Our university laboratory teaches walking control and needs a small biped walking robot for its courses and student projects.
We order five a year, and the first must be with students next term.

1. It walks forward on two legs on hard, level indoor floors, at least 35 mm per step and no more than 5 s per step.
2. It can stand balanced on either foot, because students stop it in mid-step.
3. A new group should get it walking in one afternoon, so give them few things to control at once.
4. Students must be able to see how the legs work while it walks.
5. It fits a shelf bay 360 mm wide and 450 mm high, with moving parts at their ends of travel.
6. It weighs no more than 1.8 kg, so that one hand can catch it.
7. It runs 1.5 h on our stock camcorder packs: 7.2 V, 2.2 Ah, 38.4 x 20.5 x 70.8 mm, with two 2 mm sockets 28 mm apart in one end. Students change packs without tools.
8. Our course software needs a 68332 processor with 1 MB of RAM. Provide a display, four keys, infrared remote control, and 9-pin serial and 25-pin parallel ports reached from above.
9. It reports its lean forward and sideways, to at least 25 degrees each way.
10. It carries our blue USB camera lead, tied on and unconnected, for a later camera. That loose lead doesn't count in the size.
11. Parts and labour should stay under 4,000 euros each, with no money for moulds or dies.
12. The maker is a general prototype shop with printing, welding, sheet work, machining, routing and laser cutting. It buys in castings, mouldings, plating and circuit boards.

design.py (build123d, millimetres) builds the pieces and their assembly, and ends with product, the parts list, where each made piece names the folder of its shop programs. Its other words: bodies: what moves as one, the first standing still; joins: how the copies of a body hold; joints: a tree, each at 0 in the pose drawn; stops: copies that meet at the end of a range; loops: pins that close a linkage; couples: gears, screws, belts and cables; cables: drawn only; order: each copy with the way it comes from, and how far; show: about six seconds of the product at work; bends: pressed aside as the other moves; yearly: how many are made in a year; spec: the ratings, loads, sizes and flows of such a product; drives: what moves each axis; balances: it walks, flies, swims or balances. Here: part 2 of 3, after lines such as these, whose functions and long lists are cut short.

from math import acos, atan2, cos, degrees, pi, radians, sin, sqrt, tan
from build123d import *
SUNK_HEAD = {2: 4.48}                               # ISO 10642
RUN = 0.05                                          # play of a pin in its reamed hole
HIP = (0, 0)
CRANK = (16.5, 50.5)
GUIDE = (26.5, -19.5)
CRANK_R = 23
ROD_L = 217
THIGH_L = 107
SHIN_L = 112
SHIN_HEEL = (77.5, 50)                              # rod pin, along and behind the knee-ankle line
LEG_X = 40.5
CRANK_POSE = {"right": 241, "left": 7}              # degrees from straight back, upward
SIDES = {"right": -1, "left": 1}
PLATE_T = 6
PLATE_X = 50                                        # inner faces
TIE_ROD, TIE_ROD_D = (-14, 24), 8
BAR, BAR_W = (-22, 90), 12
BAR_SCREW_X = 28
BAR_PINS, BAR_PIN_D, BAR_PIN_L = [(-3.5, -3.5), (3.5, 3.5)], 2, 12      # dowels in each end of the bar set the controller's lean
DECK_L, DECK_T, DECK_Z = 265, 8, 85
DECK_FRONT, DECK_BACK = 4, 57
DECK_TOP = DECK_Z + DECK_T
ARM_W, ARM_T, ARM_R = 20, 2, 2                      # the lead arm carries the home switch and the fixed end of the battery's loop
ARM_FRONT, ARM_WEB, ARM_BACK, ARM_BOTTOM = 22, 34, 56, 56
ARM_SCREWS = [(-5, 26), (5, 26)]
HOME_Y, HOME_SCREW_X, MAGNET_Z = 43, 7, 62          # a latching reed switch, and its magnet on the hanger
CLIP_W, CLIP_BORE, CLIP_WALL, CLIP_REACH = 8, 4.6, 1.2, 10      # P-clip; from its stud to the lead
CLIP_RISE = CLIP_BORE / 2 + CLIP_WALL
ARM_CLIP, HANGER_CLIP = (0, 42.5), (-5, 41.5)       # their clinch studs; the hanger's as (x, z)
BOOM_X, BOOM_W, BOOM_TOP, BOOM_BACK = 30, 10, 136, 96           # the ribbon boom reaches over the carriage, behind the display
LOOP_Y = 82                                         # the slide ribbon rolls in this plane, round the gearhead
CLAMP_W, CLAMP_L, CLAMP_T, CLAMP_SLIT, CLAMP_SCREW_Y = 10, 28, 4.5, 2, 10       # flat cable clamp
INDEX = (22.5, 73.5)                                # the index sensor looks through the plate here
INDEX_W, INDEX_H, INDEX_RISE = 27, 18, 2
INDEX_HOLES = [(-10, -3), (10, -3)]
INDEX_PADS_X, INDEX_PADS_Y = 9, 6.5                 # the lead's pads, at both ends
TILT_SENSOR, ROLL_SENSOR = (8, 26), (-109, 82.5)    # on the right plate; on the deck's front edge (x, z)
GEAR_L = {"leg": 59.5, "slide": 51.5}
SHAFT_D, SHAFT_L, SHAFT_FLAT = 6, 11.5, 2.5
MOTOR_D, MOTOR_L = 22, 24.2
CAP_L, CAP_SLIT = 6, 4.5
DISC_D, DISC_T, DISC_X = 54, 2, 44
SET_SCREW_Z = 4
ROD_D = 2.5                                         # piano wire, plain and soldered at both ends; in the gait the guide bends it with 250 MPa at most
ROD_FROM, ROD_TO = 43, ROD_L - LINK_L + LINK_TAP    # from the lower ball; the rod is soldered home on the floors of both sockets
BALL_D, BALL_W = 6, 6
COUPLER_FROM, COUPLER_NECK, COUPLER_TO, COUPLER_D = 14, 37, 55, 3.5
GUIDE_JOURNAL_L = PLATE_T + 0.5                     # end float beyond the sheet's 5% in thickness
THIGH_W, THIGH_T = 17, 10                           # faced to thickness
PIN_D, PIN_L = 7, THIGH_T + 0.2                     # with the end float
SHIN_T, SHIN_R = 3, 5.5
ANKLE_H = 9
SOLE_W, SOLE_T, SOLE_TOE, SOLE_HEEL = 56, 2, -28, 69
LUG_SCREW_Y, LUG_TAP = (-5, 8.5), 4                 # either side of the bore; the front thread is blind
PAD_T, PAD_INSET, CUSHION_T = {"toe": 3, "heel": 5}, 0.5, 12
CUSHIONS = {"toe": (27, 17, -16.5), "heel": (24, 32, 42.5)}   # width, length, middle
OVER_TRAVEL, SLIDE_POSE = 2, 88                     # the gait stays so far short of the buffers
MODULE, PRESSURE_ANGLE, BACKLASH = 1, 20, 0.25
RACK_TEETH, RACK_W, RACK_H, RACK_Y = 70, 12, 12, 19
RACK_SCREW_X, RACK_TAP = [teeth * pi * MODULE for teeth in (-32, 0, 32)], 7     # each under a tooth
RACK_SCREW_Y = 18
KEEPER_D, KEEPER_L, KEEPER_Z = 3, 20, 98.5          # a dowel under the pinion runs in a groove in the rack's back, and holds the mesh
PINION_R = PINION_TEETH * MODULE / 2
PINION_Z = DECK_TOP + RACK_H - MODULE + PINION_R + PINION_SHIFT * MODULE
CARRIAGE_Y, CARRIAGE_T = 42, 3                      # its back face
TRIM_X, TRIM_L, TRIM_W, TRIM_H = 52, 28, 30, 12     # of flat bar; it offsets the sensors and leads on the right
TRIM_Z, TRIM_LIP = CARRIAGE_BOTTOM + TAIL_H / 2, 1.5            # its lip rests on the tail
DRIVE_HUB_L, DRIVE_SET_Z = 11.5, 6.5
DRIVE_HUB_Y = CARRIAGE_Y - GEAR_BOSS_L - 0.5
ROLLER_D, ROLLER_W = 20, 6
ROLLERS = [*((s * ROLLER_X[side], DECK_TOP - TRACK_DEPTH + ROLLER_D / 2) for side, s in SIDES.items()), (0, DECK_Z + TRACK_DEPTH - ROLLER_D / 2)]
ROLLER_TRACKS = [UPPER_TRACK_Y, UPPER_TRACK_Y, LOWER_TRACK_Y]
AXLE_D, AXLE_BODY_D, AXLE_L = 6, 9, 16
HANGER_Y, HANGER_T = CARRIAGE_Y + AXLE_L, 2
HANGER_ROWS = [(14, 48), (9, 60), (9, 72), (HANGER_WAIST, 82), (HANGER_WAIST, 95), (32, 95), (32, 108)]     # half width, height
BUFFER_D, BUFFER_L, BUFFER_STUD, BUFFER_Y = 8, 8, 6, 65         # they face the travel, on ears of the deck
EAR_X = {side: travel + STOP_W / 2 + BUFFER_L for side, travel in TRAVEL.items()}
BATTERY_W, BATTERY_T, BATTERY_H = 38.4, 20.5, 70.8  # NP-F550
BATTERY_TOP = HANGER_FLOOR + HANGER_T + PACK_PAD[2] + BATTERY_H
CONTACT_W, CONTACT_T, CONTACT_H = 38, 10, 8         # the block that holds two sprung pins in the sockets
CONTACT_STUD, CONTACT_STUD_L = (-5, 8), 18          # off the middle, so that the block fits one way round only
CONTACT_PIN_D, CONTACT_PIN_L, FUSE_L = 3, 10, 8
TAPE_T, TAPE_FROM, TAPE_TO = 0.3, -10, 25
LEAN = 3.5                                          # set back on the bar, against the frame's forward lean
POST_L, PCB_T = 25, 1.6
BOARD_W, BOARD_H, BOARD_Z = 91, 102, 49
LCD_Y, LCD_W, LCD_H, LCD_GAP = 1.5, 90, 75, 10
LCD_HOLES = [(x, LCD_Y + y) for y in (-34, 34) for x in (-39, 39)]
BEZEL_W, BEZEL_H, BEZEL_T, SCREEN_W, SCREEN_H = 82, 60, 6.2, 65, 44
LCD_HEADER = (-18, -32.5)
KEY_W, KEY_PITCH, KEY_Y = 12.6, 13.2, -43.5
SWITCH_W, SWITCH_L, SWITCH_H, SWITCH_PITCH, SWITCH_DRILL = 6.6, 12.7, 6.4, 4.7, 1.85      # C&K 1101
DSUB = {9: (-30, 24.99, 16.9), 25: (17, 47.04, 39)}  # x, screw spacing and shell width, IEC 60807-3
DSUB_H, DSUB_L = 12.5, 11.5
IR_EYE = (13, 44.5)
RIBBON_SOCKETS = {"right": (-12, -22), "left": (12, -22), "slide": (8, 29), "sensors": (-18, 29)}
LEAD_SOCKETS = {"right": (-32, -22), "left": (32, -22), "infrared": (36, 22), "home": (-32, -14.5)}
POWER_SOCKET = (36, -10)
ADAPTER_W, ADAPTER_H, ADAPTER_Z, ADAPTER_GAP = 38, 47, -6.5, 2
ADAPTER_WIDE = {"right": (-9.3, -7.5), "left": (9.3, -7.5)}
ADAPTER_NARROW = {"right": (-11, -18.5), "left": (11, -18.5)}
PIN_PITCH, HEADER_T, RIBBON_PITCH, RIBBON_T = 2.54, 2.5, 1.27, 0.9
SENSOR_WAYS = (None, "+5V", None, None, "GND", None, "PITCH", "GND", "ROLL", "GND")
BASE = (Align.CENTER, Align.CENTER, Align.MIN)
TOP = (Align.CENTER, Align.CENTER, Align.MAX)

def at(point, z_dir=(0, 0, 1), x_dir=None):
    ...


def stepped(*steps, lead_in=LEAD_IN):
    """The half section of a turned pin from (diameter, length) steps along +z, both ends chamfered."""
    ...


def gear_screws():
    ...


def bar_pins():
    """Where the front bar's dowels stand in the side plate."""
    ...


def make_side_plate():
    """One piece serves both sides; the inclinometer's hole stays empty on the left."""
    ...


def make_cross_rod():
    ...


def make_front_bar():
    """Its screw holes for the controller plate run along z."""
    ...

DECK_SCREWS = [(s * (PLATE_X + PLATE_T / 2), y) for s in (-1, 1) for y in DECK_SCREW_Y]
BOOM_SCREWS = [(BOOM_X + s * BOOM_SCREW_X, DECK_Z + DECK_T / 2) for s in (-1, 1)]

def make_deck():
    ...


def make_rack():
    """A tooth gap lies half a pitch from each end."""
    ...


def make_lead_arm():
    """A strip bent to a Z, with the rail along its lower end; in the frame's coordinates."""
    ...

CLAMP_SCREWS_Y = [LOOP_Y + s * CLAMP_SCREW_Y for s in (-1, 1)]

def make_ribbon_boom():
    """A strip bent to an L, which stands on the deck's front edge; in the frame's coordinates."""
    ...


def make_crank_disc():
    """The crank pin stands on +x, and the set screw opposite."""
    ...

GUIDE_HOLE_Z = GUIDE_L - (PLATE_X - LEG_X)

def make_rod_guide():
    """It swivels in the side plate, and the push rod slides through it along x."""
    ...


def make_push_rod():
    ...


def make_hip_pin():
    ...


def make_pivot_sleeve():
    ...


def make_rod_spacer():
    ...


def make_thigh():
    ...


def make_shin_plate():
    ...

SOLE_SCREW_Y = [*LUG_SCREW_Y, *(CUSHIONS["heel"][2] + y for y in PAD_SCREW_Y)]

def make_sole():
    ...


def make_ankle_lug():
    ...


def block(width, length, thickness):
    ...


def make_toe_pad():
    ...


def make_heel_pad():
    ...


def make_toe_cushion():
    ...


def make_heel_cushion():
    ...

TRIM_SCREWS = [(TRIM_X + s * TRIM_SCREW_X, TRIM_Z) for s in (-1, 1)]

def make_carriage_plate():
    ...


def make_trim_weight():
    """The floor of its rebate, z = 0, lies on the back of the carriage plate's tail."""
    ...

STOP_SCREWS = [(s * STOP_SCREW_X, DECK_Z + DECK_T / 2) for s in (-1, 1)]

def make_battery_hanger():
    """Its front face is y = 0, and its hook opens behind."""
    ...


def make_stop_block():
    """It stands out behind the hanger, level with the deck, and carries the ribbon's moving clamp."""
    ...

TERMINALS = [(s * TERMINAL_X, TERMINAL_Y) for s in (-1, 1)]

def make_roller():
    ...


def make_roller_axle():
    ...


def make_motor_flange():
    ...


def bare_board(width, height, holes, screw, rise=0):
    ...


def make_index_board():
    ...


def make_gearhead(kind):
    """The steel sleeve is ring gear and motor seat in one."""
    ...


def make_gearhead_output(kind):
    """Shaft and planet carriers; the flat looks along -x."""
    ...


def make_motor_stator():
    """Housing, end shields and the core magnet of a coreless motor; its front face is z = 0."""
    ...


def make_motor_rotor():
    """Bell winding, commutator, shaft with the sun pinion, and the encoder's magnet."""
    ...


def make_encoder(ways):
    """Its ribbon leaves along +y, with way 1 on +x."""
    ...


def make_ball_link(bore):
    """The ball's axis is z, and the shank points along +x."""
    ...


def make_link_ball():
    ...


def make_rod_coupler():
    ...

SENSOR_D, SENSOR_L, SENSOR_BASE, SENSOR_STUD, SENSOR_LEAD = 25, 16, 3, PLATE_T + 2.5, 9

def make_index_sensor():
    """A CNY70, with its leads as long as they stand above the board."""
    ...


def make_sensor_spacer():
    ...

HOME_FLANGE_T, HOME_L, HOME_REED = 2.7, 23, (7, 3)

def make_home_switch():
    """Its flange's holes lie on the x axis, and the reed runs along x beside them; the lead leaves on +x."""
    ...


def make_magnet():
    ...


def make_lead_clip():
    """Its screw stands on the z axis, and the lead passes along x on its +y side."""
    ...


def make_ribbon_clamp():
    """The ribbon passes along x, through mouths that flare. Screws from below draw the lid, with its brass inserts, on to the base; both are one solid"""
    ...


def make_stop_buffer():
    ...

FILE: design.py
def make_battery_tape():
    strap, half = HANGER_ROWS[0][0], BATTERY_W / 2
    with BuildSketch() as pack:
        Polygon((-strap, -HANGER_T), (strap, -HANGER_T), (half, 0), (half, BATTERY_T), (-half, BATTERY_T), (-half, 0), align=None)
        fillet(pack.vertices().group_by(Axis.Y)[-1], 7)
    with BuildPart() as tape:
        with BuildSketch():
            offset(pack.sketch, TAPE_T)
            add(pack.sketch, mode=Mode.SUBTRACT)
        extrude(amount=TAPE_TO - TAPE_FROM)
    return tape.part


# ---------------------------------------------------------------- bought: display and board parts, standing on z = 0
def make_display_board():
    with BuildPart() as board:
        add(bare_board(LCD_W, LCD_H, [(x, y - LCD_Y) for x, y in LCD_HOLES], 3))
        with Locations((24, LCD_HEADER[1] - LCD_Y)):
            with GridLocations(PIN_PITCH, PIN_PITCH, 5, 2):
                Hole(0.5)
        with Locations((LCD_HEADER[0], LCD_HEADER[1] - LCD_Y)):
            with GridLocations(PIN_PITCH, PIN_PITCH, 10, 2):
                Hole(0.5)
        with Locations(*[(-43, y) for y in (-14, -7, -4.5, 2, 4.5, 11)]):
            Hole(0.5)
    return board.part


def make_display_bezel():
    with BuildPart() as bezel:
        Box(BEZEL_W, BEZEL_H, BEZEL_T, align=BASE)
        fillet(bezel.edges().group_by(Axis.Z)[-1], 0.6)
        Box(BEZEL_W - 1.6, BEZEL_H - 1.6, BEZEL_T - 0.8, align=BASE, mode=Mode.SUBTRACT)
        Box(SCREEN_W, SCREEN_H, 2 * BEZEL_T + 1, mode=Mode.SUBTRACT)
        with BuildSketch(Plane.XY.offset(BEZEL_T)):
            with GridLocations(1, BEZEL_H - 6, 1, 2):
                SlotOverall(SCREEN_W, 1.8)
        extrude(amount=-0.3, mode=Mode.SUBTRACT)
        with GridLocations(BEZEL_W, 28, 2, 2):
            Box(2, 12, 7, mode=Mode.SUBTRACT)
    return bezel.part


def make_display_glass():
    return block(BEZEL_W - 4, BEZEL_H - 4, BEZEL_T - 1)


def make_display_header():
    with BuildPart() as header:
        Box(10 * PIN_PITCH, 2 * PIN_PITCH, LCD_GAP, align=BASE)
        with GridLocations(PIN_PITCH, PIN_PITCH, 10, 2):
            Box(0.64, 0.64, LCD_GAP + PCB_T + 1.2, align=BASE)
    return header.part


def make_key_base():
    with BuildPart() as base:
        Box(KEY_W, KEY_W, 9, align=BASE)
        with Locations((0, 0, 6)):
            Box(10.2, 10.2, 3, align=BASE, mode=Mode.SUBTRACT)
    return base.part


def make_key_cap():
    with BuildPart() as cap:
        Box(10, 10, 5.5, align=BASE)
        chamfer(cap.edges().group_by(Axis.Z)[-1], 0.6)
        with GridLocations(1, 10, 1, 2):
            Box(3.5, 1.2, 11, mode=Mode.SUBTRACT)
    return cap.part


def make_dsub_body(pins):
    """Right-angle D-sub: its flange lies on the board's edge, y = 0."""
    _, screws, shell = DSUB[pins]
    with BuildPart() as body:
        Box(screws + 5.8, 2.5, DSUB_H, align=(Align.CENTER, Align.MAX, Align.MIN))
        Box(screws + 5.8, DSUB_L, 2.5, align=(Align.CENTER, Align.MAX, Align.MIN))
        Box(shell + 0.5, DSUB_L, DSUB_H - 1, align=(Align.CENTER, Align.MAX, Align.MIN))
        with Locations(*[at((s * screws / 2, 0, DSUB_H / 2), (0, 1, 0)) for s in (-1, 1)]):
            Cylinder(1.6, 6, mode=Mode.SUBTRACT)
    return body.part


def make_dsub_shell(pins):
    """Flange, shell, pins, jack posts and earthing brackets."""
    _, screws, width = DSUB[pins]
    face = Plane(origin=(0, 0, DSUB_H / 2), x_dir=(-1, 0, 0), z_dir=(0, 1, 0))
    with BuildPart() as shell:
        with BuildSketch(face):
            RectangleRounded(screws + 5.8, DSUB_H, 1)
        extrude(amount=0.4)
        with BuildSketch(face) as wall:
            Trapezoid(width + 1.6, 9, 80, rotation=180)
            fillet(wall.vertices(), 2.6)
            offset(amount=-0.4, mode=Mode.SUBTRACT)
            for count, y in ((pins // 2 + 1, 1.42), (pins // 2, -1.42)):
                with Locations((0, y)):
                    with GridLocations(2.77, 1, count, 1):
                        Circle(0.5)
        extrude(amount=6.3)
        with BuildSketch(face):
            with GridLocations(screws, 1, 2, 1):
                RegularPolygon(2.7, 6, rotation=30)
                Circle(1.2, mode=Mode.SUBTRACT)
        extrude(amount=5.3)
        with BuildSketch(face):
            with GridLocations(screws, 1, 2, 1):
                Circle(1.6)
        extrude(amount=-5.5)
        with Locations(*[(s * screws / 2, -2.5, 2.5) for s in (-1, 1)]):
            Box(4.6, 0.6, 7, align=(Align.CENTER, Align.MAX, Align.MIN))
            Box(4.6, 8, 0.6, align=(Align.CENTER, Align.MAX, Align.MIN))
    return shell.part


def make_power_switch():
    with BuildPart() as switch:
        Box(SWITCH_W, SWITCH_L, SWITCH_H, align=BASE)
        with Locations((0, 0, SWITCH_H)):
            Box(4.2, 6.4, 0.6, mode=Mode.SUBTRACT)
        with Locations((0, 1, SWITCH_H - 0.3)):
            Box(3.8, 3.8, 5, align=BASE)
    return switch.part


def make_reset_key():
    with BuildPart() as key:
        Box(6, 6, 3.5, align=BASE)
        Cylinder(1.7, 5, align=BASE)
    return key.part


def make_microphone():
    with BuildPart() as microphone:
        Cylinder(3, 5, align=BASE)
        fillet(microphone.edges().sort_by(Axis.Z)[-1], 0.5)
    return microphone.part


def make_trimmer():
    with BuildPart() as trimmer:
        Box(4.5, 5, 1.6, align=BASE)
        Cylinder(1.9, 2.6, align=BASE)
        with Locations((0, 0, 2.6)):
            Box(2.6, 0.6, 1, mode=Mode.SUBTRACT)
    return trimmer.part


INFRARED_TAIL = (29, 0.5, 9)


def make_infrared_receiver():
    """Its lead leaves along +x in a shrunk sleeve."""
    with BuildPart() as receiver:
        Box(12, 7.5, 4, align=BASE)
        with Locations(at((0, 0, 3.5), (1, 0, 0))):
            Cylinder(3, 11)
        with BuildSketch(Plane.YZ.offset(6)):
            with Locations((0, 2)):
                RectangleRounded(7.5, 4, 1)
        with BuildSketch(Plane.YZ.offset(18)):
            with Locations((0.5, 3)):
                RectangleRounded(4.5, 2.5, 1)
        with BuildSketch(Plane.YZ.offset(INFRARED_TAIL[0])):
            with Locations(INFRARED_TAIL[1:]):
                RectangleRounded(6.5, 3, 1)
        loft(ruled=True)
    return receiver.part


TRANSITION_H, TRANSITION_SLIT = 6, 4


def make_ribbon_transition():
    """It is pressed on a ten-way ribbon and soldered into the board; its contacts show through the cover. Way 1 is on -x."""
    width = 5 * PIN_PITCH + 5.3
    with BuildPart() as transition:
        Box(width, 6, TRANSITION_H, align=BASE)
        with Locations((0, 0, TRANSITION_SLIT)):
            Box(10 * RIBBON_PITCH, 6, RIBBON_T, mode=Mode.SUBTRACT)
        with GridLocations(width, 1, 2, 1):
            Box(3, 1.6, 2 * TRANSITION_H, mode=Mode.SUBTRACT)
        with Locations((0, 0, TRANSITION_H)):
            with GridLocations(PIN_PITCH, PIN_PITCH, 5, 2):
                Box(1.3, 0.7, 1.6, mode=Mode.SUBTRACT)
    return transition.part


MOTOR_HEADER_W, MOTOR_HEADER_T, MOTOR_PLUG_W, MOTOR_PLUG_SLIT = 12.7, 1.5, 9.9, 4
MOTOR_PINS = [((k - 2.5) * RIBBON_PITCH, (k % 2 - 0.5) * PIN_PITCH) for k in range(6)]


def make_motor_header():
    """Picoflex: the plug's ribs pass the two posts one way round only. Way 1 is on -x."""
    with BuildPart() as header:
        Box(MOTOR_HEADER_W, 5, 6.4, align=BASE)
        with Locations((0, 0, MOTOR_HEADER_T)):
            Box(MOTOR_PLUG_W + 0.1, 5, 5, align=BASE, mode=Mode.SUBTRACT)
        with Locations((0, 1.5, MOTOR_HEADER_T)):
            Box(MOTOR_HEADER_W, 2, 5, align=BASE, mode=Mode.SUBTRACT)
        with Locations(*MOTOR_PINS):
            Box(0.54, 0.54, 4.3, align=BASE)
    return header.part


def make_motor_plug():
    with BuildPart() as plug:
        Box(MOTOR_PLUG_W, 5, 6, align=BASE)
        with Locations((0, 1.55)):
            Box(MOTOR_HEADER_W, 1.9, 5, align=BASE)
        with Locations((0, 0, MOTOR_PLUG_SLIT)):
            Box(6 * RIBBON_PITCH, 5, RIBBON_T, mode=Mode.SUBTRACT)
        with Locations((0, 2.5, 6)):
            with GridLocations(RIBBON_PITCH, 1, 6, 1):
                Box(0.6, 2, 1, mode=Mode.SUBTRACT)
        with Locations(*MOTOR_PINS):
            Box(0.5, 0.5, 3, align=BASE, mode=Mode.SUBTRACT)       # its contacts grip the pins
    return plug.part


def make_box_header():
    with BuildPart() as header:
        Box(20.3, 8.9, 8.9, align=BASE)
        with Locations((0, 0, HEADER_T)):
            Box(17.9, 6.5, 6.4, align=BASE, mode=Mode.SUBTRACT)
        with Locations((0, 4, HEADER_T)):
            Box(4.5, 2, 6.4, align=BASE, mode=Mode.SUBTRACT)
        with GridLocations(PIN_PITCH, PIN_PITCH, 5, 2):
            Box(0.64, 0.64, 8, align=BASE)
    return header.part


PLUG_H, PLUG_SLIT = 11, 8.5


def make_ribbon_plug(ways):
    """Insulation-displacement socket with its key on +y and way 1 on +x; the ribbon passes through along y."""
    width = ways / 2 * PIN_PITCH + 4.6
    with BuildPart() as plug:
        Box(width, 6, PLUG_H, align=BASE)
        with Locations((0, 3, 0)):
            Box(3.6, 1.6, 6, align=BASE)
        with Locations((0, 0, PLUG_SLIT)):
            Box(ways * RIBBON_PITCH, 6, RIBBON_T, mode=Mode.SUBTRACT)
        with GridLocations(width, 1, 2, 1):
            Box(1.6, 2.4, 2 * PLUG_H, mode=Mode.SUBTRACT)
        with GridLocations(PIN_PITCH, PIN_PITCH, ways // 2, 2):
            Box(0.6, 0.6, 6, align=BASE, mode=Mode.SUBTRACT)       # its contacts grip the 0.64 pins
    return plug.part


LEAD_PLUG_TOP = 10


def make_lead_socket(ways):
    with BuildPart() as socket:                     # JST XH
        Box(2.5 * ways + 2.4, 5.75, 7, align=BASE)
        with Locations((0, 0, 2)):
            Box(2.5 * ways + 0.8, 4.1, 5, align=BASE, mode=Mode.SUBTRACT)
        with Locations((0, 2.5, 2)):
            Box(1.2, 1.5, 5, align=BASE, mode=Mode.SUBTRACT)
    return socket.part


def make_lead_plug(ways):
    with BuildPart() as plug:
        Box(2.5 * ways + 0.8, 4.14, LEAD_PLUG_TOP - 2, align=BASE)
        with Locations((0, 2.3, 0)):
            Box(1, 1, 6, align=BASE)
        with Locations((0, 0, LEAD_PLUG_TOP - 2)):
            Box(ways * RIBBON_PITCH, RIBBON_T, 3, align=TOP, mode=Mode.SUBTRACT)
    return plug.part

# ---------------------------------------------------------------- bought: fittings on the leads, along +z
def make_battery_plug():
    """A mated two-pole pair of the Tamiya kind, parted to charge the battery. Both halves are one solid"""
    with BuildPart() as plug:
        Box(10, 7, 18, align=BASE)
        with Locations((0, 0, 14)):
            Box(13, 9.5, 10, align=BASE)
        with Locations((0, 0, 24)):
            Box(11, 8, 13, align=BASE)
        fillet(plug.edges().filter_by(Axis.Z), 1.5)
        with Locations((6.5, 0, 17)):
            Box(2.5, 4, 15, align=BASE)
        with Locations((0, 0, 0.5)):
            Box(13, 4, 1.5, align=BASE)
        with GridLocations(4.6, 1, 2, 1):
            Hole(1.2)
    return plug.part


def make_sensor_plug():
    """A ten-way ribbon plug on a strip of pins, taped over. Way 1 is on -x."""
    with BuildPart() as plug:
        Box(15, 7, 19, align=BASE)
        fillet(plug.edges().filter_by(Axis.Z), 1.5)
        with Locations((0, 0, 12)):
            Box(17, 8, 4, align=BASE)
        with GridLocations(PIN_PITCH, PIN_PITCH, 5, 2):
            Box(0.8, 0.8, 3, align=TOP)
        with Locations((0, 0, 19)):
            Box(10 * RIBBON_PITCH, RIBBON_T, 4, align=TOP, mode=Mode.SUBTRACT)
    return plug.part


USB_D = 4.6


def make_strain_relief():
    with BuildPart() as relief:
        Cone(5.4, 4, 25, align=BASE)
        Cylinder(6.2, 4, align=BASE)
        with Locations(*[(0, s * 5, z) for z in range(7, 23, 3) for s in (-1, 1)]):
            Box(12, 4, 1.1, mode=Mode.SUBTRACT)
        Hole(USB_D / 2)
    return relief.part


def make_ferrite():
    with BuildPart() as ferrite:
        revolve(stepped((12, 12), lead_in=0.6), Axis.Z)
        Hole(3)
    return ferrite.part


def make_camera_plug():
    with BuildPart() as plug:                       # JST PH, four ways
        Box(9.8, 4.5, 6.8, align=BASE)
        with Locations((0, 2.4, 0)):
            Box(4, 0.8, 5, align=BASE)
    return plug.part


def make_usb_grip():
    with BuildPart() as grip:
        Cone(3.2, 4, 10, align=BASE)
        with Locations((0, 0, 10)):
            Box(15.5, 8, 22, align=BASE)
        fillet(grip.edges().filter_by(Axis.Z).filter_by(lambda e: e.length > 20), 1.5)
        with Locations(*[(0, s * 4, z) for z in range(12, 21, 2) for s in (-1, 1)]):
            Box(16, 1, 0.8, mode=Mode.SUBTRACT)
    return grip.part


def make_usb_shell():
    with BuildPart() as shell:                      # USB type A
        Box(12, 4.5, 13, align=BASE)
        with Locations((0, 0, 4)):
            Box(11.4, 3.9, 9, align=BASE, mode=Mode.SUBTRACT)
    return shell.part


# ---------------------------------------------------------------- bought: fasteners
def shank(d, length):
    with BuildPart(mode=Mode.PRIVATE) as screw:
        Cylinder(d / 2, length, align=TOP)
        chamfer(screw.edges().sort_by(Axis.Z)[0], 0.12 * d)
    return screw.part


def make_pan_screw(d, length):                      # ISO 7045
    head, height = {2: (4, 1.6), 3: (5.6, 2.4), 4: (8, 3.1)}[d]
    with BuildPart() as screw:
        Cylinder(head / 2, height, align=BASE)
        fillet(screw.edges().sort_by(Axis.Z)[-1], 0.55 * height)
        add(shank(d, length))
        with Locations((0, 0, height)):
            for turn in (0, 90):
                Box(0.9 * d, 0.22 * d, height, rotation=(0, 0, turn), mode=Mode.SUBTRACT)
    return screw.part


def hex_socket(across, top, depth):
    with BuildPart(mode=Mode.PRIVATE) as socket:
        with BuildSketch(Plane.XY.offset(top)):
            RegularPolygon(across / 2, 6, major_radius=False)
        extrude(amount=-depth)
    return socket.part


def make_cap_screw(length):                         # ISO 4762 M3
    with BuildPart() as screw:
        Cylinder(5.5 / 2, 3, align=BASE)
        chamfer(screw.edges().sort_by(Axis.Z)[-1], 0.3)
        add(shank(3, length))
        add(hex_socket(2.5, 3, 1.65), mode=Mode.SUBTRACT)
    return screw.part


def make_sunk_screw(d, length):                     # ISO 10642
    with BuildPart() as screw:
        Cone(d / 2, SUNK_HEAD[d] / 2, (SUNK_HEAD[d] - d) / 2, align=TOP)
        add(shank(d, length))
        add(hex_socket(0.66 * d, 0, 0.44 * d), mode=Mode.SUBTRACT)
    return screw.part


def make_dowel(d, length):                          # ISO 2338
    with BuildPart() as dowel:
        revolve(stepped((d, length), lead_in=0.1 * d), Axis.Z)
    return dowel.part


SET_SCREW_L = 4


def make_set_screw():                               # ISO 4026 M3
    with BuildPart() as screw:
        add(shank(3, SET_SCREW_L))
        add(hex_socket(1.5, 0, 1.5), mode=Mode.SUBTRACT)
    return screw.part


def make_stud(length):                              # clinch stud with a small, flush head, which is left off
    with BuildPart() as stud:
        Cylinder(3 / 2, length, align=BASE)
        chamfer(stud.edges().sort_by(Axis.Z)[-1], 0.36)
    return stud.part


def make_hexagon(length, collar=0, d=3):
    """A nut, with a collar for a nylon insert, or a post."""
    with BuildPart() as nut:
        with BuildSketch():
            RegularPolygon({3: 5.5, 4: 7}[d] / 2, 6, major_radius=False)
        extrude(amount=length)
        if collar:
            with Locations((0, 0, length)):
                Cone(2.6, 2.2, collar, align=BASE)
        Hole(d / 2)
    return nut.part


def make_knurled_nut():                             # DIN 466 M3
    with BuildPart() as nut:
        revolve(stepped((6, 3.9), (12, 3), lead_in=0), Axis.Z)
        Hole(3 / 2)
    return nut.part


WASHER_T, LARGE_WASHER_T = {2: 0.3, 3: 0.5, 4: 0.8}, 0.8


def make_ring(outside, bore, length):
    with BuildPart() as ring:
        Cylinder(outside / 2, length, align=BASE)
        Hole(bore / 2)
    return ring.part


# ---------------------------------------------------------------- the pose
def polar(length, angle):
    return Vector(length * cos(radians(angle)), length * sin(radians(angle)))


def heading(start, end):
    way = Vector(end) - Vector(start)
    return degrees(atan2(way.Y, way.X))


def linkage(crank_angle):
    """Where a leg's pins stand in the side view. The rod runs from the crank pin through the guide; thigh and shin follow its lower end."""
    pin = Vector(CRANK) + polar(CRANK_R, crank_angle)
    heel = pin + polar(ROD_L, heading(pin, GUIDE))
    arm, reach = Vector(SHIN_HEEL).length, heel.length
    knee = polar(THIGH_L, heading(HIP, heel) - degrees(acos((THIGH_L ** 2 + reach ** 2 - arm ** 2) / (2 * THIGH_L * reach))))
    ankle = knee + polar(SHIN_L, heading(knee, heel) - heading((0, 0), SHIN_HEEL))
    return {"crank": Vector(CRANK), "guide": Vector(GUIDE), "hip": Vector(HIP), "pin": pin, "heel": heel, "knee": knee, "ankle": ankle}


LEGS = {s: linkage(CRANK_POSE[side]) for side, s in SIDES.items()}
STANCE = -heading(LEGS[1]["ankle"], LEGS[-1]["ankle"])          # the frame's forward lean with both soles flat
FRAME = Pos(0, 0, ANKLE_H - LEGS[1]["ankle"].rotate(Axis.Z, STANCE).Y) * Rot(STANCE, 0, 0)
CARRIAGE = FRAME * Pos(SLIDE_POSE, 0, 0)
CONTROLLER = FRAME * Pos(0, *BAR) * Rot(-LEAN, 0, 0)
FORWARD, ACROSS = (0, -1, 0), (1, 0, 0)
MOUNT = CONTROLLER * at((0, -BAR_W / 2, 0), FORWARD, ACROSS)
BOARD = MOUNT * Pos(0, BOARD_Z, PLATE_T + POST_L)
DISPLAY = BOARD * Pos(0, LCD_Y, PCB_T + LCD_GAP)
ADAPTER = MOUNT * Pos(0, ADAPTER_Z, PLATE_T + ADAPTER_GAP)
OVER = Rot(0, 180, 0)
OUTER = PLATE_X + PLATE_T


def spot(place, *point):
    return (place * Pos(*point)).position if point else place.position


def toward(place, *way):
    return spot(place, *way) - place.position


def across(x, point, way, angle=0):
    """A place on a cross axis of the frame: z along it (way 1 to the robot's left), x at an angle in the side view."""
    point, turned = Vector(point), polar(1, angle)
    return FRAME * at((x, point.X, point.Y), (way, 0, 0), (0, turned.X, turned.Y))


def pivot(s, name, out, way=1, aim=None):
    """On a leg's pin, so far out from the leg's middle plane; z points outward for way 1, x at another pin."""
    leg = LEGS[s]
    return across(s * (LEG_X + out), leg[name], s * way, heading(leg[name], leg[aim]) if aim else 0)


def on_plate(s, point, inward=0, way=1):
    """On a side plate's outer face; z points outward for way 1, and y is up."""
    return across(s * (OUTER - inward), point, s * way, 0 if s * way > 0 else 180)


def link(s, start, end, x):
    return across(s * LEG_X + x, LEGS[s][start], 1, heading(LEGS[s][start], LEGS[s][end]))


def rod(s, distance):
    return pivot(s, "heel", 0, aim="pin") * at((distance, 0, 0), (1, 0, 0))


def foot(s):
    return Pos(s * LEG_X, spot(pivot(s, "ankle", 0)).Y, 0)


def disc(s):
    return pivot(s, "crank", DISC_X - LEG_X, aim="pin")


def carried(x, y, z, way=FORWARD):
    return CARRIAGE * at((x, y, z), way, ACROSS)


def on_board(point):
    return BOARD * Pos(*point, PCB_T)


def behind_board(point):
    return BOARD * Pos(*point) * OVER


def set_screw(hub):
    return hub * at((-SHAFT_FLAT - SET_SCREW_L, 0, 0), (-1, 0, 0))


BOTH = list(SIDES.values())
LEG_MOTORS = [on_plate(s, CRANK, way=-1) for s in BOTH]
SLIDE_MOTOR = carried(0, CARRIAGE_Y, PINION_Z)
DRIVE_HUB = carried(0, DRIVE_HUB_Y, PINION_Z) * Rot(0, 0, -90)
PINION_TURN = -90 - degrees((SLIDE_POSE - pi * MODULE / 2) / PINION_R)
INDEX_BOARDS = [on_plate(s, INDEX) for s in BOTH]
ROLL_SEAT = FRAME * at((ROLL_SENSOR[0], DECK_FRONT, ROLL_SENSOR[1]), FORWARD, ACROSS)
INCLINOMETERS = [on_plate(-1, TILT_SENSOR) * Rot(0, 0, 170), ROLL_SEAT * Rot(0, 0, 172)]
SLIDE_CAP = SLIDE_MOTOR * Rot(0, 0, 90)              # its ribbon leaves toward the robot's right
BATTERY = CARRIAGE * Pos(0, HANGER_Y + HANGER_T, BATTERY_TOP - BATTERY_H)
HOME = FRAME * Pos(0, HOME_Y, ARM_BOTTOM + ARM_T)
RIBBON_CLAMPS = [FRAME * Pos(BOOM_X, LOOP_Y, BOOM_TOP), CARRIAGE * Pos(0, LOOP_Y, DECK_TOP)]
LEAD_CLIPS = [FRAME * Pos(*ARM_CLIP, ARM_BOTTOM) * OVER, carried(HANGER_CLIP[0], HANGER_Y, HANGER_CLIP[1]) * Rot(0, 0, 180)]
INFRARED = BOARD * Pos(*IR_EYE, PCB_T + DSUB_H - 1)
TRANSITIONS = [ADAPTER * Pos(*p, PCB_T) for p in ADAPTER_WIDE.values()]
NARROW_HEADERS = [ADAPTER * Pos(*p, PCB_T) for p in ADAPTER_NARROW.values()]
BOX_HEADERS = [behind_board(p) for p in RIBBON_SOCKETS.values()]
MOTOR_PLUGS = [p * Pos(0, 0, MOTOR_HEADER_T) for p in NARROW_HEADERS]
BOX_PLUGS = [p * Pos(0, 0, HEADER_T) for p in BOX_HEADERS]
CONTACTS = BATTERY * Pos(0, 0, BATTERY_H)
CONTACT_BLOCK = CONTACTS * at((0, CONTACT_T, 0), FORWARD, ACROSS)
CONTACT_PINS = [CONTACTS * Pos(*p) for p in TERMINALS]
PACK_FUSE = CONTACT_PINS[1] * Pos(0, 0, CONTACT_PIN_L)

# Where the loose fittings hang on their leads
BATTERY_PLUG = FRAME * at((9, -49, 19), (35, -12, -3), (3, 0, 35))
SENSOR_PLUG = FRAME * at((-115, 10, 136), (18, -4, 1), (1, 6, -3))
SPARE_SOCKET = FRAME * at((-1, 63, 143), (5, -3, -3), (1, -1, 8 / 3)) * Pos(0, 0, -PLUG_SLIT)
RELIEF = FRAME * at((-49, -49, 82), (0, 1, 12), ACROSS)
FERRITE = FRAME * at((-68, -45, 36), (5, -1, 3))
CAMERA_PLUG = FRAME * at((-92, -38, 37), (-6, 2, 2), (1, 3, 0))
USB_PLUG = FRAME * at((-36, -50, 93), (1, 0, -5), (5, 6, 1))


# ---------------------------------------------------------------- leads
def route(*stations):
    """(body, point, direction) along a lead. A station is a point in the frame's coordinates, or (body, point) where it is fast to something."""
    fast = [st if isinstance(st[0], str) else ("frame", spot(FRAME, *st)) for st in stations]
    points = [p for _, p in fast]
    steps = [(b - a).normalized() for a, b in zip(points, points[1:])]
    ways = [steps[0], *((a + b).normalized() for a, b in zip(steps, steps[1:])), steps[-1]]
    return [(body, point, way) for (body, point), way in zip(fast, ways)]


def lead(d, finish, *stations):
    return [{"d": d, "finish": finish, "through": [[body, tuple(p), tuple(way)] for body, p, way in route(*stations)]}]


def sections(*rows):
    """(body, point, direction, way across) along a flat lead. A row is a station and the way that the flat side faces there."""
    found, last = [], None
    for (body, point, way), (_, facing) in zip(route(*(row[0] for row in rows)), rows):
        side = way.cross(Vector(facing)).normalized()
        last = -side if last is not None and side.dot(last) < 0 else side
        found.append((body, point, way, last))
    return found


def flat(finishes, d, *rows):
    """Cores side by side."""
    return [{"d": d, "finish": finish, "through": [[body, tuple(point + side * d * (k - (len(finishes) - 1) / 2)), tuple(way)] for body, point, way, side in sections(*rows)]}
            for k, finish in enumerate(finishes)]


def end(place, *point, body="frame"):
    return body, spot(place, *point)


def into(plug, way, slit=PLUG_SLIT):
    """The last rows of a ribbon that enters a plug from its key's side (1) or from the other (-1)."""
    return [(end(plug, 0, way * y, slit), toward(plug, 0, 0, 1)) for y in (7, 4, -3)]


def into_socket(point):
    return [end(behind_board(point), 0, 0, LEAD_PLUG_TOP + z) for z in (4, 0)]


def out_of_cap(motor, kind, body="frame"):
    return [(end(motor, 0, y, -GEAR_L[kind] - CAP_SLIT, body=body), toward(motor, 0, 0, 1)) for y in (5, 9, 12)]


def through(clamp, *xs, body="frame"):
    return [(end(clamp, x, 0, CLAMP_SLIT, body=body), toward(clamp, 0, 0, 1)) for x in xs]


UP, ASLANT = (0, 0, 1), (-3, -4, 0)
RED, BLACK, WHITE, GREY, BLUE = "red plastic", "black plastic", "white plastic", "light grey plastic", "#1c3fc4 plastic"
PAIR = [RED, BLACK]
RIBBONS = {
    "right motor": (6, [*out_of_cap(LEG_MOTORS[0], "leg"), ((-118, 15, 70), (-1, 0, 2)), ((-107, 9, 67), UP), ((-94, -6, 70), (-1, -1, 3)), ((-84, -22, 84), (-1, -1, 3)),
                        ((-70, -36, 86), (-1, -3, 2)), ((-52, -38, 76), FORWARD), ((-32, -40, 63), FORWARD), ((-22, -40, 55), (0, -1, -1)), ((-13, -43, 53), (0, -1, -1)), *into(MOTOR_PLUGS[0], -1, MOTOR_PLUG_SLIT)]),
    "left motor": (6, [*out_of_cap(LEG_MOTORS[1], "leg"), ((117, 14, 70), (1, 0, 2)), ((100, -4, 69), (0, -1, 1)), ((72, -22, 63), (1, -2, 0)), ((57, -41, 58), (1, -1, 0)),
                       ((34, -49, 55), (0, -1, 2)), ((20, -51, 52), UP), ((12, -49, 53), (1, -1, 1)), *into(MOTOR_PLUGS[1], -1, MOTOR_PLUG_SLIT)]),
    **{f"{side} adapter": (10, [*into(TRANSITIONS[k], 1, TRANSITION_SLIT)[::-1], (end(TRANSITIONS[k], 0, 13, 7.5), toward(ADAPTER, 0, 0, 1)), *into(BOX_PLUGS[k], -1)])
       for k, side in enumerate(SIDES)},
    **{f"{side} index": (3, [*((end(board, s * x, INDEX_PADS_Y, PCB_T + RIBBON_T / 2), ACROSS) for x in (-INDEX_PADS_X, -INDEX_W / 2, -16)), ((s * 62, 0, 83), ACROSS),
                             ((s * 61, -3, 94), ACROSS), ((s * 60, -10, 102), (s, 0, 1)), ((s * 60, -24, 98), ACROSS), ((s * 55, -38, 94), (s, -1, 0)), ((s * 44, -43, 95), FORWARD),
                             ((s * 33, -40, 101), FORWARD), ((s * 32, -38, 112), FORWARD),
                             *((end(behind_board(LEAD_SOCKETS[side]), 0, 0, LEAD_PLUG_TOP + z), UP) for z in (3, 0.5, -3))])
       for (side, s), board in zip(SIDES.items(), INDEX_BOARDS)},
    # The slide ribbon has way 1 in front in both clamps, and turns over between the spare socket and the controller to bring it to its plug's way 1.
    "slide": (10, [*through(RIBBON_CLAMPS[0], 6, -6, -9), ((10, 77, 139), (-1, 1, 3)), *into(SPARE_SOCKET, -1)[:2], *into(SPARE_SOCKET, 1)[1::-1], ((-8, 44, 150), (-2, 1, 2)),
                   ((-11, 25, 151), (-4, 0, 1)), ((-10, 2, 147), (-2, 0, -1)), ((-1, -22, 144), (-1, 0, -4)), ((7, -38, 152), (0, 1, 1)), *into(BOX_PLUGS[2], -1)]),
    "sensor": (10, [*((end(SENSOR_PLUG, 0, 0, z), toward(SENSOR_PLUG, 0, 1, 0)) for z in (15, 19.5, 21)), ((-89, 3, 130), (-4, -3, -3)), ((-87, -1, 116), ASLANT), ((-80, -6, 105), (-3, -3, -3)),
                    ((-68, -8, 103), (0, -1, -2)), ((-51, -12, 109), (0, -2, -1)), ((-39, -17, 123), ASLANT), ((-30, -29, 141), (-1, -2, 0)), ((-21, -39, 154), (-1, -4, -1)), *into(BOX_PLUGS[3], -1)]),
}


def ribbon_planes(rows, step=2.5):
    stations = sections(*rows)
    for (_, start, leaving, side), (_, stop, arriving, next_side) in zip(stations, stations[1:]):
        span, count = Spline(start, stop, tangents=(leaving, arriving)), 1 + int((stop - start).length / step)
        yield from (at(span @ (k / count), span % (k / count), side * (count - k) + next_side * k) for k in range(count))
    yield at(stop, arriving, next_side)


def make_ribbon(name):
    """Flat cable as it lies in the robot."""
    ways, rows = RIBBONS[name]
    cuts = [plane * Rectangle(ways * RIBBON_PITCH, RIBBON_T) for plane in ribbon_planes(rows)]
    with BuildPart() as ribbon:
        loft(cuts, ruled=True)
    return ribbon.part


def outer_cores(ways, rows):
    """The two outer conductors of a ribbon. Those between them are not drawn"""
    planes = list(ribbon_planes(rows))
    return [{"d": 0.4, "finish": "copper", "through": [["frame", tuple(spot(p, s * (ways - 1) * RIBBON_PITCH / 2, 0, 0)), tuple(toward(p, 0, 0, 1))] for p in planes]} for s in BOTH]


def outer_contacts(plug, ways, slit, base):
    """From those conductors through a plug's contacts and its header's pins to the board."""
    x = (ways / 2 - 1) * PIN_PITCH / 2
    return [core for s in BOTH for core in lead(0.4, "copper", *(end(plug, s * x, s * PIN_PITCH / 2, z) for z in (slit, -base)))]


def on_carriage(*point):
    return end(CARRIAGE, *point, body="carriage")


def ribbon_loop():
    """The slide ribbon is one length from the encoder to the controller. Between its clamps, which both open toward the robot's left, 205 of it roll in a loop
    of radius 18 or more, over and under the gearhead; that is 5 to spare at the right-hand hard stop."""
    loop = [((134, 101), (-1, 0, 1)), ((148, 115), ACROSS), ((148, 135), ACROSS), ((135, 151), (1, 0, 1)), ((116, 156), UP), ((76, 147), UP)]
    return flat([GREY] * 10, RIBBON_PITCH, *out_of_cap(SLIDE_CAP, "slide", "carriage"), (on_carriage(-22, 97, 109), (-1, 2, 1)), (on_carriage(-30, 90, 103), (-3, 1, 0)),
                (on_carriage(-22, 83, 96), (1, 1, 3)), *through(RIBBON_CLAMPS[1], -9, -5, 5, 9, body="carriage"),
                *(((x, LOOP_Y, z), facing) for (x, z), facing in loop), *through(RIBBON_CLAMPS[0], 10, 5))


def battery_lead():
    """A twin lead of 0.5 mm2 fine strands in silicone. Red comes from the fuse and black from its pin, with slack to lift the contact block. Between the clips, which both
    open toward the robot's right, 155 of it roll in a loop of radius 9 or more under the lead arm's rail. A sleeve in each clip grips it and eases the bend."""
    def clipped(k, *xs):
        return [end(LEAD_CLIPS[k], x, CLIP_REACH, CLIP_RISE, body=("frame", "carriage")[k]) for x in xs]

    y = ARM_CLIP[1] + CLIP_REACH
    loop = [((-4, 13), UP), ((-18, 21), (1, 0, 1)), ((-24, 35), ACROSS), ((-19, 48), (-1, 0, 1))]
    cores = flat(PAIR, 2, (on_carriage(25, 60, 50), (2, -1, 0)), (on_carriage(21, 55, 38), (2, 0, -1)), *((station, UP) for station in clipped(1, -12, -4, 4, 9)),
                 (on_carriage(-34, y, 24), UP), *(((x, y, z), facing) for (x, z), facing in loop), *((station, UP) for station in clipped(0, 8, 4, -4, -9)),
                 ((17, 45, 51), UP), ((12, 28, 51), UP), ((-5, -10, 56), ASLANT), ((-7, -28, 50), ACROSS), ((-6, -34, 37), ACROSS), ((1, -43, 23), FORWARD), (end(BATTERY_PLUG, 0, 0, 0), FORWARD))
    tails = [(PACK_FUSE, FUSE_L, [(20, 65, 71), (26, 64, 64)]), (CONTACT_PINS[0], CONTACT_PIN_L, [(-13, 66, 64), (-4, 67, 72), (12, 69, 74), (24, 67, 70), (28, 64, 60)])]
    for core, (start, top, slack) in zip(cores, tails):
        core["through"][:0] = lead(2, BLACK, *(end(start, 0, 0, top + z, body="carriage") for z in (-1, 2)), *(on_carriage(*p) for p in slack))[0]["through"]
    return [*cores, *(sleeve for k in (0, 1) for sleeve in lead(CLIP_BORE, BLACK, *clipped(k, -6, 8)))]


LOOM_D, LOOM = 7, [(-118, 15, 138), (-126, 6, 123), (-135, -8, 101), (-139, -19, 79), (-132, -21, 58), (-114, -11, 41), (-86, 5, 22)]


def round_loom(start, stop, turns, radius):
    """Points of a helix about the loom, between two shares of its length."""
    path, count = Spline(*LOOM), 5 * turns
    planes = (Plane(path @ u, (path % u).cross(Vector(1, -2, 0)), path % u) for u in (start + (stop - start) * k / count for k in range(count + 1)))
    return [tuple(plane.from_local_coords(polar(radius, 72 * k))) for k, plane in enumerate(planes)]


def sensor_cores():
    """Four cores leave the loom for the plug's pins; the two inclinometers' red and blue cores are spliced inside it."""
    cores = []
    for k, (net, finish) in enumerate((("+5V", RED), ("GND", BLUE), ("PITCH", WHITE), ("ROLL", WHITE))):
        way = SENSOR_WAYS.index(net)
        pin = (way // 2 - 2) * PIN_PITCH, (way % 2 - 0.5) * PIN_PITCH
        mouth = Vector(LOOM[0]) + polar(1.5, 90 * k)
        cores += lead(1, finish, tuple(mouth), tuple(mouth + (0, 0.5, 3 - k)), *(end(SENSOR_PLUG, *pin, z) for z in (-5, -2)))
    return cores


def harness():
    tilt, roll = (end(place, SENSOR_LEAD, 0, SENSOR_L + 1.5) for place in INCLINOMETERS)
    label = [(-53, -38, 115), (-83, -36, 116.5), (-113, -34, 118)]
    return [
        *(core for ways, rows in RIBBONS.values() for core in outer_cores(ways, rows)),
        *(core for plugs, *sizes in ((BOX_PLUGS, 10, PLUG_SLIT, HEADER_T), (TRANSITIONS, 10, TRANSITION_SLIT, 0), (MOTOR_PLUGS, 6, MOTOR_PLUG_SLIT, MOTOR_HEADER_T))
          for plug in plugs for core in outer_contacts(plug, *sizes)),
        *ribbon_loop(),
        # The home switch's two cores are drawn as one lead
        *lead(2, BLACK, *(end(HOME, HOME_L / 2 + x, *HOME_REED) for x in (-1, 3)), (21, 43, 61), (17, 22, 64), (0, 2, 70), (-14, -5, 84), (-19, -7, 104), (-24, -16, 121),
              (-30, -32, 126), *into_socket(LEAD_SOCKETS["home"])),
        # The receiver's three cores are drawn as one lead, and the loom's spiral wrap as a plain one with its seam
        *lead(2, BLACK, end(INFRARED, *INFRARED_TAIL), end(BOARD, 46, 44, 18), end(BOARD, 47.5, 39, 4), end(BOARD, 45, 27, -14), *into_socket(LEAD_SOCKETS["infrared"])),
        *battery_lead(),
        # Red is the upper pole in both halves of the battery plug. Behind the controller the pair turns over, which brings red to way 2 of the power socket.
        *flat(PAIR, 2, (end(BATTERY_PLUG, 0, 0, 37), FORWARD), ((53, -65, 20), FORWARD), ((59, -64, 34), ASLANT), ((54, -58, 62), ASLANT), ((47, -50, 90), FORWARD),
              ((46, -42, 112), (2, -1, 0)), ((40, -38, 126), (1, 1, 0)), *((station, UP) for station in into_socket(POWER_SOCKET))),
        *lead(LOOM_D, BLACK, *LOOM),
        *lead(0.5, "dark grey plastic", *round_loom(0, 1, 16, LOOM_D / 2)),
        *sensor_cores(),
        *flat([RED, WHITE, BLUE], 1, (tilt, ASLANT), ((-79, 18, 30), ASLANT), ((-85, 15, 30), ASLANT), ((-88, 8, 24), ASLANT)),
        *lead(1.3, RED, roll, (-121, -19, 80), (-123, -20, 71), (-116, -19, 54), (-114, -13, 42)),
        *lead(1.3, BLUE, roll, (-119, -19, 80), (-118, -20, 69), (-113, -18, 54), (-111, -12, 42)),
        *lead(1.3, WHITE, roll, (-123, -19, 80), (-132, -25, 68), (-127, -25, 54), (-116, -14, 44)),
        # A length of yellow wire ties the loom up to a screw of the right index board, and carries no current.
        *lead(1.2, "yellow plastic", *round_loom(0.77, 0.84, 2, LOOM_D / 2 + 0.6), (-101, 14, 32), (-94, 33, 42), (-80, 36, 60), end(INDEX_BOARDS[0], *INDEX_HOLES[0], PCB_T + 1)),
        *lead(USB_D, BLUE, end(USB_PLUG, 0, 0, 10), end(USB_PLUG, 0, 0, 0), (-38, -49, 98), (-45, -45, 103), (-47.5, -41, 112), *label, (-136, -29, 119), (-157, -23, 116), (-169, -14, 103),
              (-172, -1, 82), (-171, 13, 57), (-171, 30, 25), (-169, 44, -8), (-164, 54, -31), (-152, 63, -43), (-115, 87, -57), (-78, 105, -79), (-41, 121, -112),
              (-10, 133, -123), (20, 141, -115), (48, 147, -94), (80, 149, -87), (119, 146, -96), (160, 139, -112), (189, 130, -133), (208, 119, -145),
              (205, 112, -125), (189, 107, -89), (189, 101, -51), (167, 71, 7), (138, 30, 40), (96, -15, 75), (64, -38, 99), (52, -44, 112), (56, -50, 104),
              (64, -51, 88), (80, -53, 55), (101, -51, 15), (104, -40, -2), (100, -12, -6), (104, 18, -8), (94, 44, -4), (52, 49, -3), (13, 50, -3), (-24, 50, -3),
              (-50, 49, -6), (-62, 43, -19), (-66, 34, -41), (-68, 24, -68), (-76, 12, -95), (-90, 4, -101), (-120, -5, -87), (-151, -14, -69), (-174, -21, -57),
              (-180, -23, -42), (-177, -21, -16), (-176, -17, 9), (-181, -12, 29), (-184, -7, 49), (-182, -4, 70), (-170, -3, 88), (-150, -6, 105), (-126, -13, 122),
              (-101, -20, 139), (-83, -27, 145), (-67, -36, 137), (-54, -44, 122), end(RELIEF, 0, 0, 25), end(RELIEF, 0, 0, 12)),
        *lead(USB_D, BLUE, end(RELIEF, 0, 0, 12), end(RELIEF, 0, 0, 0), (-50, -50, 72)),
        *lead(8, WHITE, *label),
        *lead(USB_D, BLACK, (-50, -50, 72), (-53, -50, 64), (-56, -49, 58)),
        *flat([RED, WHITE, "green plastic", BLACK], 1.1, ((-56, -49, 58), ASLANT), ((-56, -47, 48), ASLANT), (end(FERRITE, 0, 0, 12), ASLANT), (end(FERRITE, 0, 0, 0), ASLANT),
              ((-70, -46, 31), ASLANT), ((-62, -48, 28), ASLANT), ((-53, -48, 35), ASLANT), ((-56, -47, 41), ASLANT)),
        *flat([RED, WHITE, "green plastic", BLACK], 1.1, (end(FERRITE, 0, 0, 0), UP), ((-75, -43, 36), ASLANT), ((-84, -41, 33), ASLANT), (end(CAMERA_PLUG, 0, 0, 0), UP)),
        # Ties hold the USB lead to the controller's two posts; each has its head.
        *lead(4, BLACK, (-51.5, -46.5, 114.5), (-54, -46, 118)),
        *lead(4, RED, (50, -54, 112), (53.5, -55.5, 110.5)),
        *lead(1.6, BLACK, (-51, -46, 110), (-45, -44, 104), (-39, -44, 102.5), (-34, -44.5, 107), (-36, -45, 112.5), (-41, -46, 114), (-48, -47, 116), (-53, -46, 116), (-56, -45, 126), (-58, -44, 137)),
        *lead(1.2, RED, (55, -50, 111), (47, -49, 104), (39, -48, 103), (34, -48.5, 107), (37, -49.5, 113), (45, -52, 114), (57, -57, 109), (76, -60, 100), (83, -63, 89)),
    ]


# ---------------------------------------------------------------- assembly
if __name__ == "__main__":
    def copies(piece, places):
        return [place * piece for place in places]

    washer, large_washer = make_ring(7, 3.2, WASHER_T[3]), make_ring(9, 3.2, LARGE_WASHER_T)
    stator, rotor = make_motor_stator(), make_motor_rotor()
    leg_motors = [place * Pos(0, 0, MOTOR_L - GEAR_L["leg"]) for place in LEG_MOTORS]
    slide_motor = SLIDE_MOTOR * Pos(0, 0, MOTOR_L - GEAR_L["slide"])
    shin_face = PIN_L / 2 + SHIN_T
    tie_seats = [on_plate(s, p) for s in BOTH for p in (TIE_ROD, BAR)]
    bar_seats = [MOUNT * Pos(s * BAR_SCREW_X, 0, PLATE_T) for s in BOTH]
    deck_seats = [FRAME * Pos(x, y, DECK_TOP) for x, y in DECK_SCREWS]
    motor_seats = [m * Pos(*p, PLATE_T) for m in LEG_MOTORS for p in gear_screws()]
    hip_ends = [pivot(s, "hip", -PIN_L / 2, -1) for s in BOTH]
    hip_seats = [on_plate(s, HIP) for s in BOTH]
    guide_ends = [on_plate(s, GUIDE, PLATE_T - GUIDE_JOURNAL_L) for s in BOTH]
    shin_seats = [pivot(s, p, way * shin_face, way) for p in ("knee", "ankle", "heel") for way in (1, -1) for s in BOTH]
    axle_ends = [carried(x, CARRIAGE_Y, z) for x, z in ROLLERS]
    contact_seat = CONTACT_BLOCK * Pos(*CONTACT_STUD) * OVER
    washed, large_washed = Pos(0, 0, WASHER_T[3]), Pos(0, 0, LARGE_WASHER_T)
    dsubs = {pins: on_board((DSUB[pins][0], BOARD_H / 2)) for pins in DSUB}
    lead_sockets = [behind_board(p) for p in LEAD_SOCKETS.values()]

    assembly = Compound(children=[
        *copies(make_side_plate(), [across(x, HIP, 1) for x in (-OUTER, PLATE_X)]),  # Side plate
        across(-PLATE_X, TIE_ROD, 1) * make_cross_rod(),  # Cross rod-1
        MOUNT * Pos(0, 0, -BAR_W / 2) * make_front_bar(),  # Front bar-1
        *copies(make_dowel(BAR_PIN_D, BAR_PIN_L), [on_plate(s, p, way=-1) for s in BOTH for p in bar_pins()]),  # Bar dowel
        *copies(make_ring(9, 4.3, WASHER_T[4]), tie_seats + bar_seats),  # Frame washer
        *copies(make_pan_screw(4, 16), [p * Pos(0, 0, WASHER_T[4]) for p in tie_seats + bar_seats]),  # Frame screw
        FRAME * Pos(0, 0, DECK_Z) * make_deck(),  # Deck-1
        *copies(washer, deck_seats),  # Deck washer
        *copies(make_pan_screw(3, 16), [p * washed for p in deck_seats]),  # Deck screw

        FRAME * Pos(0, RACK_Y, DECK_TOP) * make_rack(),  # Rack-1
        *copies(make_pan_screw(3, 14), [FRAME * Pos(x, RACK_SCREW_Y, DECK_Z) * OVER for x in RACK_SCREW_X]),  # Rack screw
        *copies(make_stop_buffer(), [FRAME * at((s * EAR_X[side], BUFFER_Y, DECK_Z + DECK_T / 2), (-s, 0, 0)) for side, s in SIDES.items()]),  # Stop buffer
        FRAME * make_lead_arm(),  # Lead arm-1
        *copies(make_pan_screw(3, 8), [FRAME * Pos(*p, DECK_Z - ARM_T) * OVER for p in ARM_SCREWS]),  # Arm screw
        HOME * make_home_switch(),  # Home switch-1
        *copies(make_pan_screw(2, 5), [HOME * Pos(s * HOME_SCREW_X, 0, HOME_FLANGE_T) for s in BOTH]),  # Home screw
        *copies(make_lead_clip(), LEAD_CLIPS),  # Lead clip
        *copies(make_stud(10), [p * Pos(0, 0, -sheet) for p, sheet in zip(LEAD_CLIPS, (ARM_T, HANGER_T))]),  # Clip stud
        *copies(make_hexagon(2.4, 1.6), [p * Pos(0, 0, 2 * CLIP_WALL) for p in LEAD_CLIPS]),  # Clip nut
        FRAME * make_ribbon_boom(),  # Ribbon boom-1
        *copies(make_pan_screw(3, 8), [FRAME * at((x, DECK_FRONT - ARM_T, z), FORWARD) for x, z in BOOM_SCREWS]),  # Boom screw
        *copies(make_ribbon_clamp(), RIBBON_CLAMPS),  # Ribbon clamp
        *copies(make_pan_screw(3, 6), [FRAME * Pos(BOOM_X, y, BOOM_TOP - ARM_T) * OVER for y in CLAMP_SCREWS_Y]),  # Boom clamp screw

        *copies(make_gearhead("leg"), LEG_MOTORS),  # Leg gearhead
        *copies(make_gearhead_output("leg"), [pivot(s, "crank", OUTER - LEG_X, -1, "pin") for s in BOTH]),  # Leg gearhead output
        *copies(stator, leg_motors),  # Leg motor stator
        *copies(rotor, leg_motors),  # Leg motor rotor
        *copies(make_encoder(6), [p * Pos(0, 0, -MOTOR_L) for p in leg_motors]),  # Leg encoder
        *copies(make_ring(5, 2.2, WASHER_T[2]), motor_seats),  # Motor washer
        *copies(make_pan_screw(2, 10), [p * Pos(0, 0, WASHER_T[2]) for p in motor_seats]),  # Motor screw
        *copies(make_index_board(), INDEX_BOARDS),  # Index board
        *copies(make_sensor_spacer(), [p * OVER for p in INDEX_BOARDS]),  # Sensor spacer
        *copies(make_index_sensor(), [p * OVER for p in INDEX_BOARDS]),  # Index sensor
        *copies(make_pan_screw(2, 6), [b * Pos(*p, PCB_T) for b in INDEX_BOARDS for p in INDEX_HOLES]),  # Index screw
        *copies(make_crank_disc(), [disc(s) for s in BOTH]),  # Crank disc
        *copies(make_set_screw(), [*(set_screw(disc(s) * Pos(0, 0, SET_SCREW_Z)) for s in BOTH), set_screw(DRIVE_HUB * Pos(0, 0, DRIVE_SET_Z))]),  # Set screw
        *copies(make_stud(14), [disc(s) * Pos(CRANK_R, 0, DISC_T) * OVER for s in BOTH]),  # Crank pin
        *copies(washer, [pivot(s, "pin", BALL_W / 2) for s in BOTH]),  # Crank washer
        *copies(make_hexagon(2.4, 1.6), [pivot(s, p, -out, -1) for p, out in (("pin", BALL_W / 2), ("heel", shin_face + WASHER_T[3])) for s in BOTH]),  # Lock nut
        *copies(make_ball_link(ROD_D + RUN), [pivot(s, "pin", 0, aim="heel") for s in BOTH]),  # Rod end
        *copies(make_link_ball(), [pivot(s, "pin", 0) for s in BOTH]),  # Rod end ball
        *copies(make_ball_link(ROD_D), [pivot(s, "heel", 0, aim="pin") for s in BOTH]),  # Ball link
        *copies(make_link_ball(), [pivot(s, "heel", 0) for s in BOTH]),  # Link ball
        *copies(make_push_rod(), [rod(s, ROD_FROM) for s in BOTH]),  # Push rod
        *copies(make_rod_coupler(), [rod(s, COUPLER_FROM) for s in BOTH]),  # Rod coupler
        *copies(make_rod_guide(), [pivot(s, "guide", -GUIDE_HOLE_Z, aim="pin") for s in BOTH]),  # Rod guide
        *copies(make_hip_pin(), [pivot(s, "hip", -PIN_L / 2) for s in BOTH]),  # Hip pin
        *copies(large_washer, hip_seats),  # Hip washer
        *copies(washer, guide_ends),  # Pivot washer
        *copies(make_cap_screw(6), [p * large_washed for p in hip_seats] + [p * washed for p in guide_ends]),  # Pivot screw
        *copies(large_washer, hip_ends),  # Thigh washer
        *copies(make_pan_screw(3, 6), [p * large_washed for p in hip_ends]),  # Thigh screw
        *copies(make_thigh(), [link(s, "hip", "knee", -THIGH_T / 2) for s in BOTH]),  # Thigh
        *copies(make_pivot_sleeve(), [pivot(s, p, -shin_face) for p in ("knee", "ankle") for s in BOTH]),  # Pivot sleeve
        *copies(make_shin_plate(), [link(s, "knee", "ankle", way * s * (PIN_L + SHIN_T) / 2 - SHIN_T / 2) for way in (1, -1) for s in BOTH]),  # Shin plate
        *copies(washer, shin_seats),  # Shin washer
        *copies(make_pan_screw(3, 6), [p * washed for p in shin_seats[:8]]),  # Shin screw
        *copies(make_rod_spacer(), [pivot(s, "heel", way * BALL_W / 2, way) for way in (1, -1) for s in BOTH]),  # Rod spacer
        *copies(make_pan_screw(3, 22), [p * washed for p in shin_seats[8:10]]),  # Rod screw
        *copies(make_sole(), [foot(s) for s in BOTH]),  # Sole
        *copies(make_ankle_lug(), [foot(s) * at((-THIGH_T / 2, 0, ANKLE_H), ACROSS, (0, 1, 0)) for s in BOTH]),  # Ankle lug
        *copies(make_sunk_screw(2, 5), [foot(s) * Pos(0, y, 0) * OVER for y in LUG_SCREW_Y for s in BOTH]),  # Sole screw
        *copies(make_sunk_screw(2, 6), [foot(s) * Pos(0, y, 0) * OVER for y in SOLE_SCREW_Y[2:] for s in BOTH]),  # Pad screw
        *copies(make_toe_pad(), [foot(s) * Pos(0, CUSHIONS["toe"][2], SOLE_T) for s in BOTH]),  # Toe pad
        *copies(make_heel_pad(), [foot(s) * Pos(0, CUSHIONS["heel"][2], SOLE_T) for s in BOTH]),  # Heel pad
        *copies(make_toe_cushion(), [foot(s) * Pos(0, CUSHIONS["toe"][2], SOLE_T + PAD_T["toe"]) for s in BOTH]),  # Toe cushion
        *copies(make_heel_cushion(), [foot(s) * Pos(0, CUSHIONS["heel"][2], SOLE_T + PAD_T["heel"]) for s in BOTH]),  # Heel cushion

        carried(0, CARRIAGE_Y, 0) * make_carriage_plate(),  # Carriage plate-1
        carried(TRIM_X, CARRIAGE_Y, TRIM_Z) * make_trim_weight(),  # Trim weight-1
        *copies(make_pan_screw(3, 8), [carried(x, CARRIAGE_Y - CARRIAGE_T, z) for x, z in TRIM_SCREWS]),  # Trim screw
        carried(0, CARRIAGE_Y, KEEPER_Z) * make_dowel(KEEPER_D, KEEPER_L),  # Mesh keeper-1
        CARRIAGE * Pos(0, HANGER_Y, 0) * make_battery_hanger(),  # Battery hanger-1
        carried(0, HANGER_Y, MAGNET_Z) * make_magnet(),  # Home magnet-1
        CARRIAGE * Pos(0, 0, DECK_Z) * make_stop_block(),  # Stop block-1
        *copies(make_sunk_screw(2, 10), [carried(x, HANGER_Y, z) for x, z in STOP_SCREWS]),  # Stop screw
        *copies(make_pan_screw(3, 12), [CARRIAGE * Pos(0, y, DECK_Z) * OVER for y in CLAMP_SCREWS_Y]),  # Block clamp screw
        *copies(make_roller_axle(), [*(p * Pos(0, 0, -AXLE_L) for p in axle_ends[:2]), axle_ends[2] * OVER]),  # Roller axle
        *copies(make_roller(), [carried(x, y - ROLLER_W / 2, z) * OVER for (x, z), y in zip(ROLLERS, ROLLER_TRACKS)]),  # Roller
        axle_ends[2] * large_washer,  # Roller washer-1
        *copies(make_pan_screw(3, 8), [*(p * OVER * Pos(0, 0, AXLE_L + HANGER_T) for p in axle_ends), *(p * Pos(0, 0, CARRIAGE_T) for p in axle_ends[:2]), axle_ends[2] * large_washed]),  # Axle screw
        SLIDE_MOTOR * make_gearhead("slide"),  # Slide gearhead-1
        SLIDE_MOTOR * Rot(0, 0, -90) * make_gearhead_output("slide"),  # Slide gearhead output-1
        slide_motor * stator,  # Slide motor stator-1
        slide_motor * rotor,  # Slide motor rotor-1
        SLIDE_CAP * Pos(0, 0, -GEAR_L["slide"]) * make_encoder(10),  # Slide encoder-1
        SLIDE_MOTOR * Pos(0, 0, CARRIAGE_T) * make_motor_flange(),  # Motor flange-1
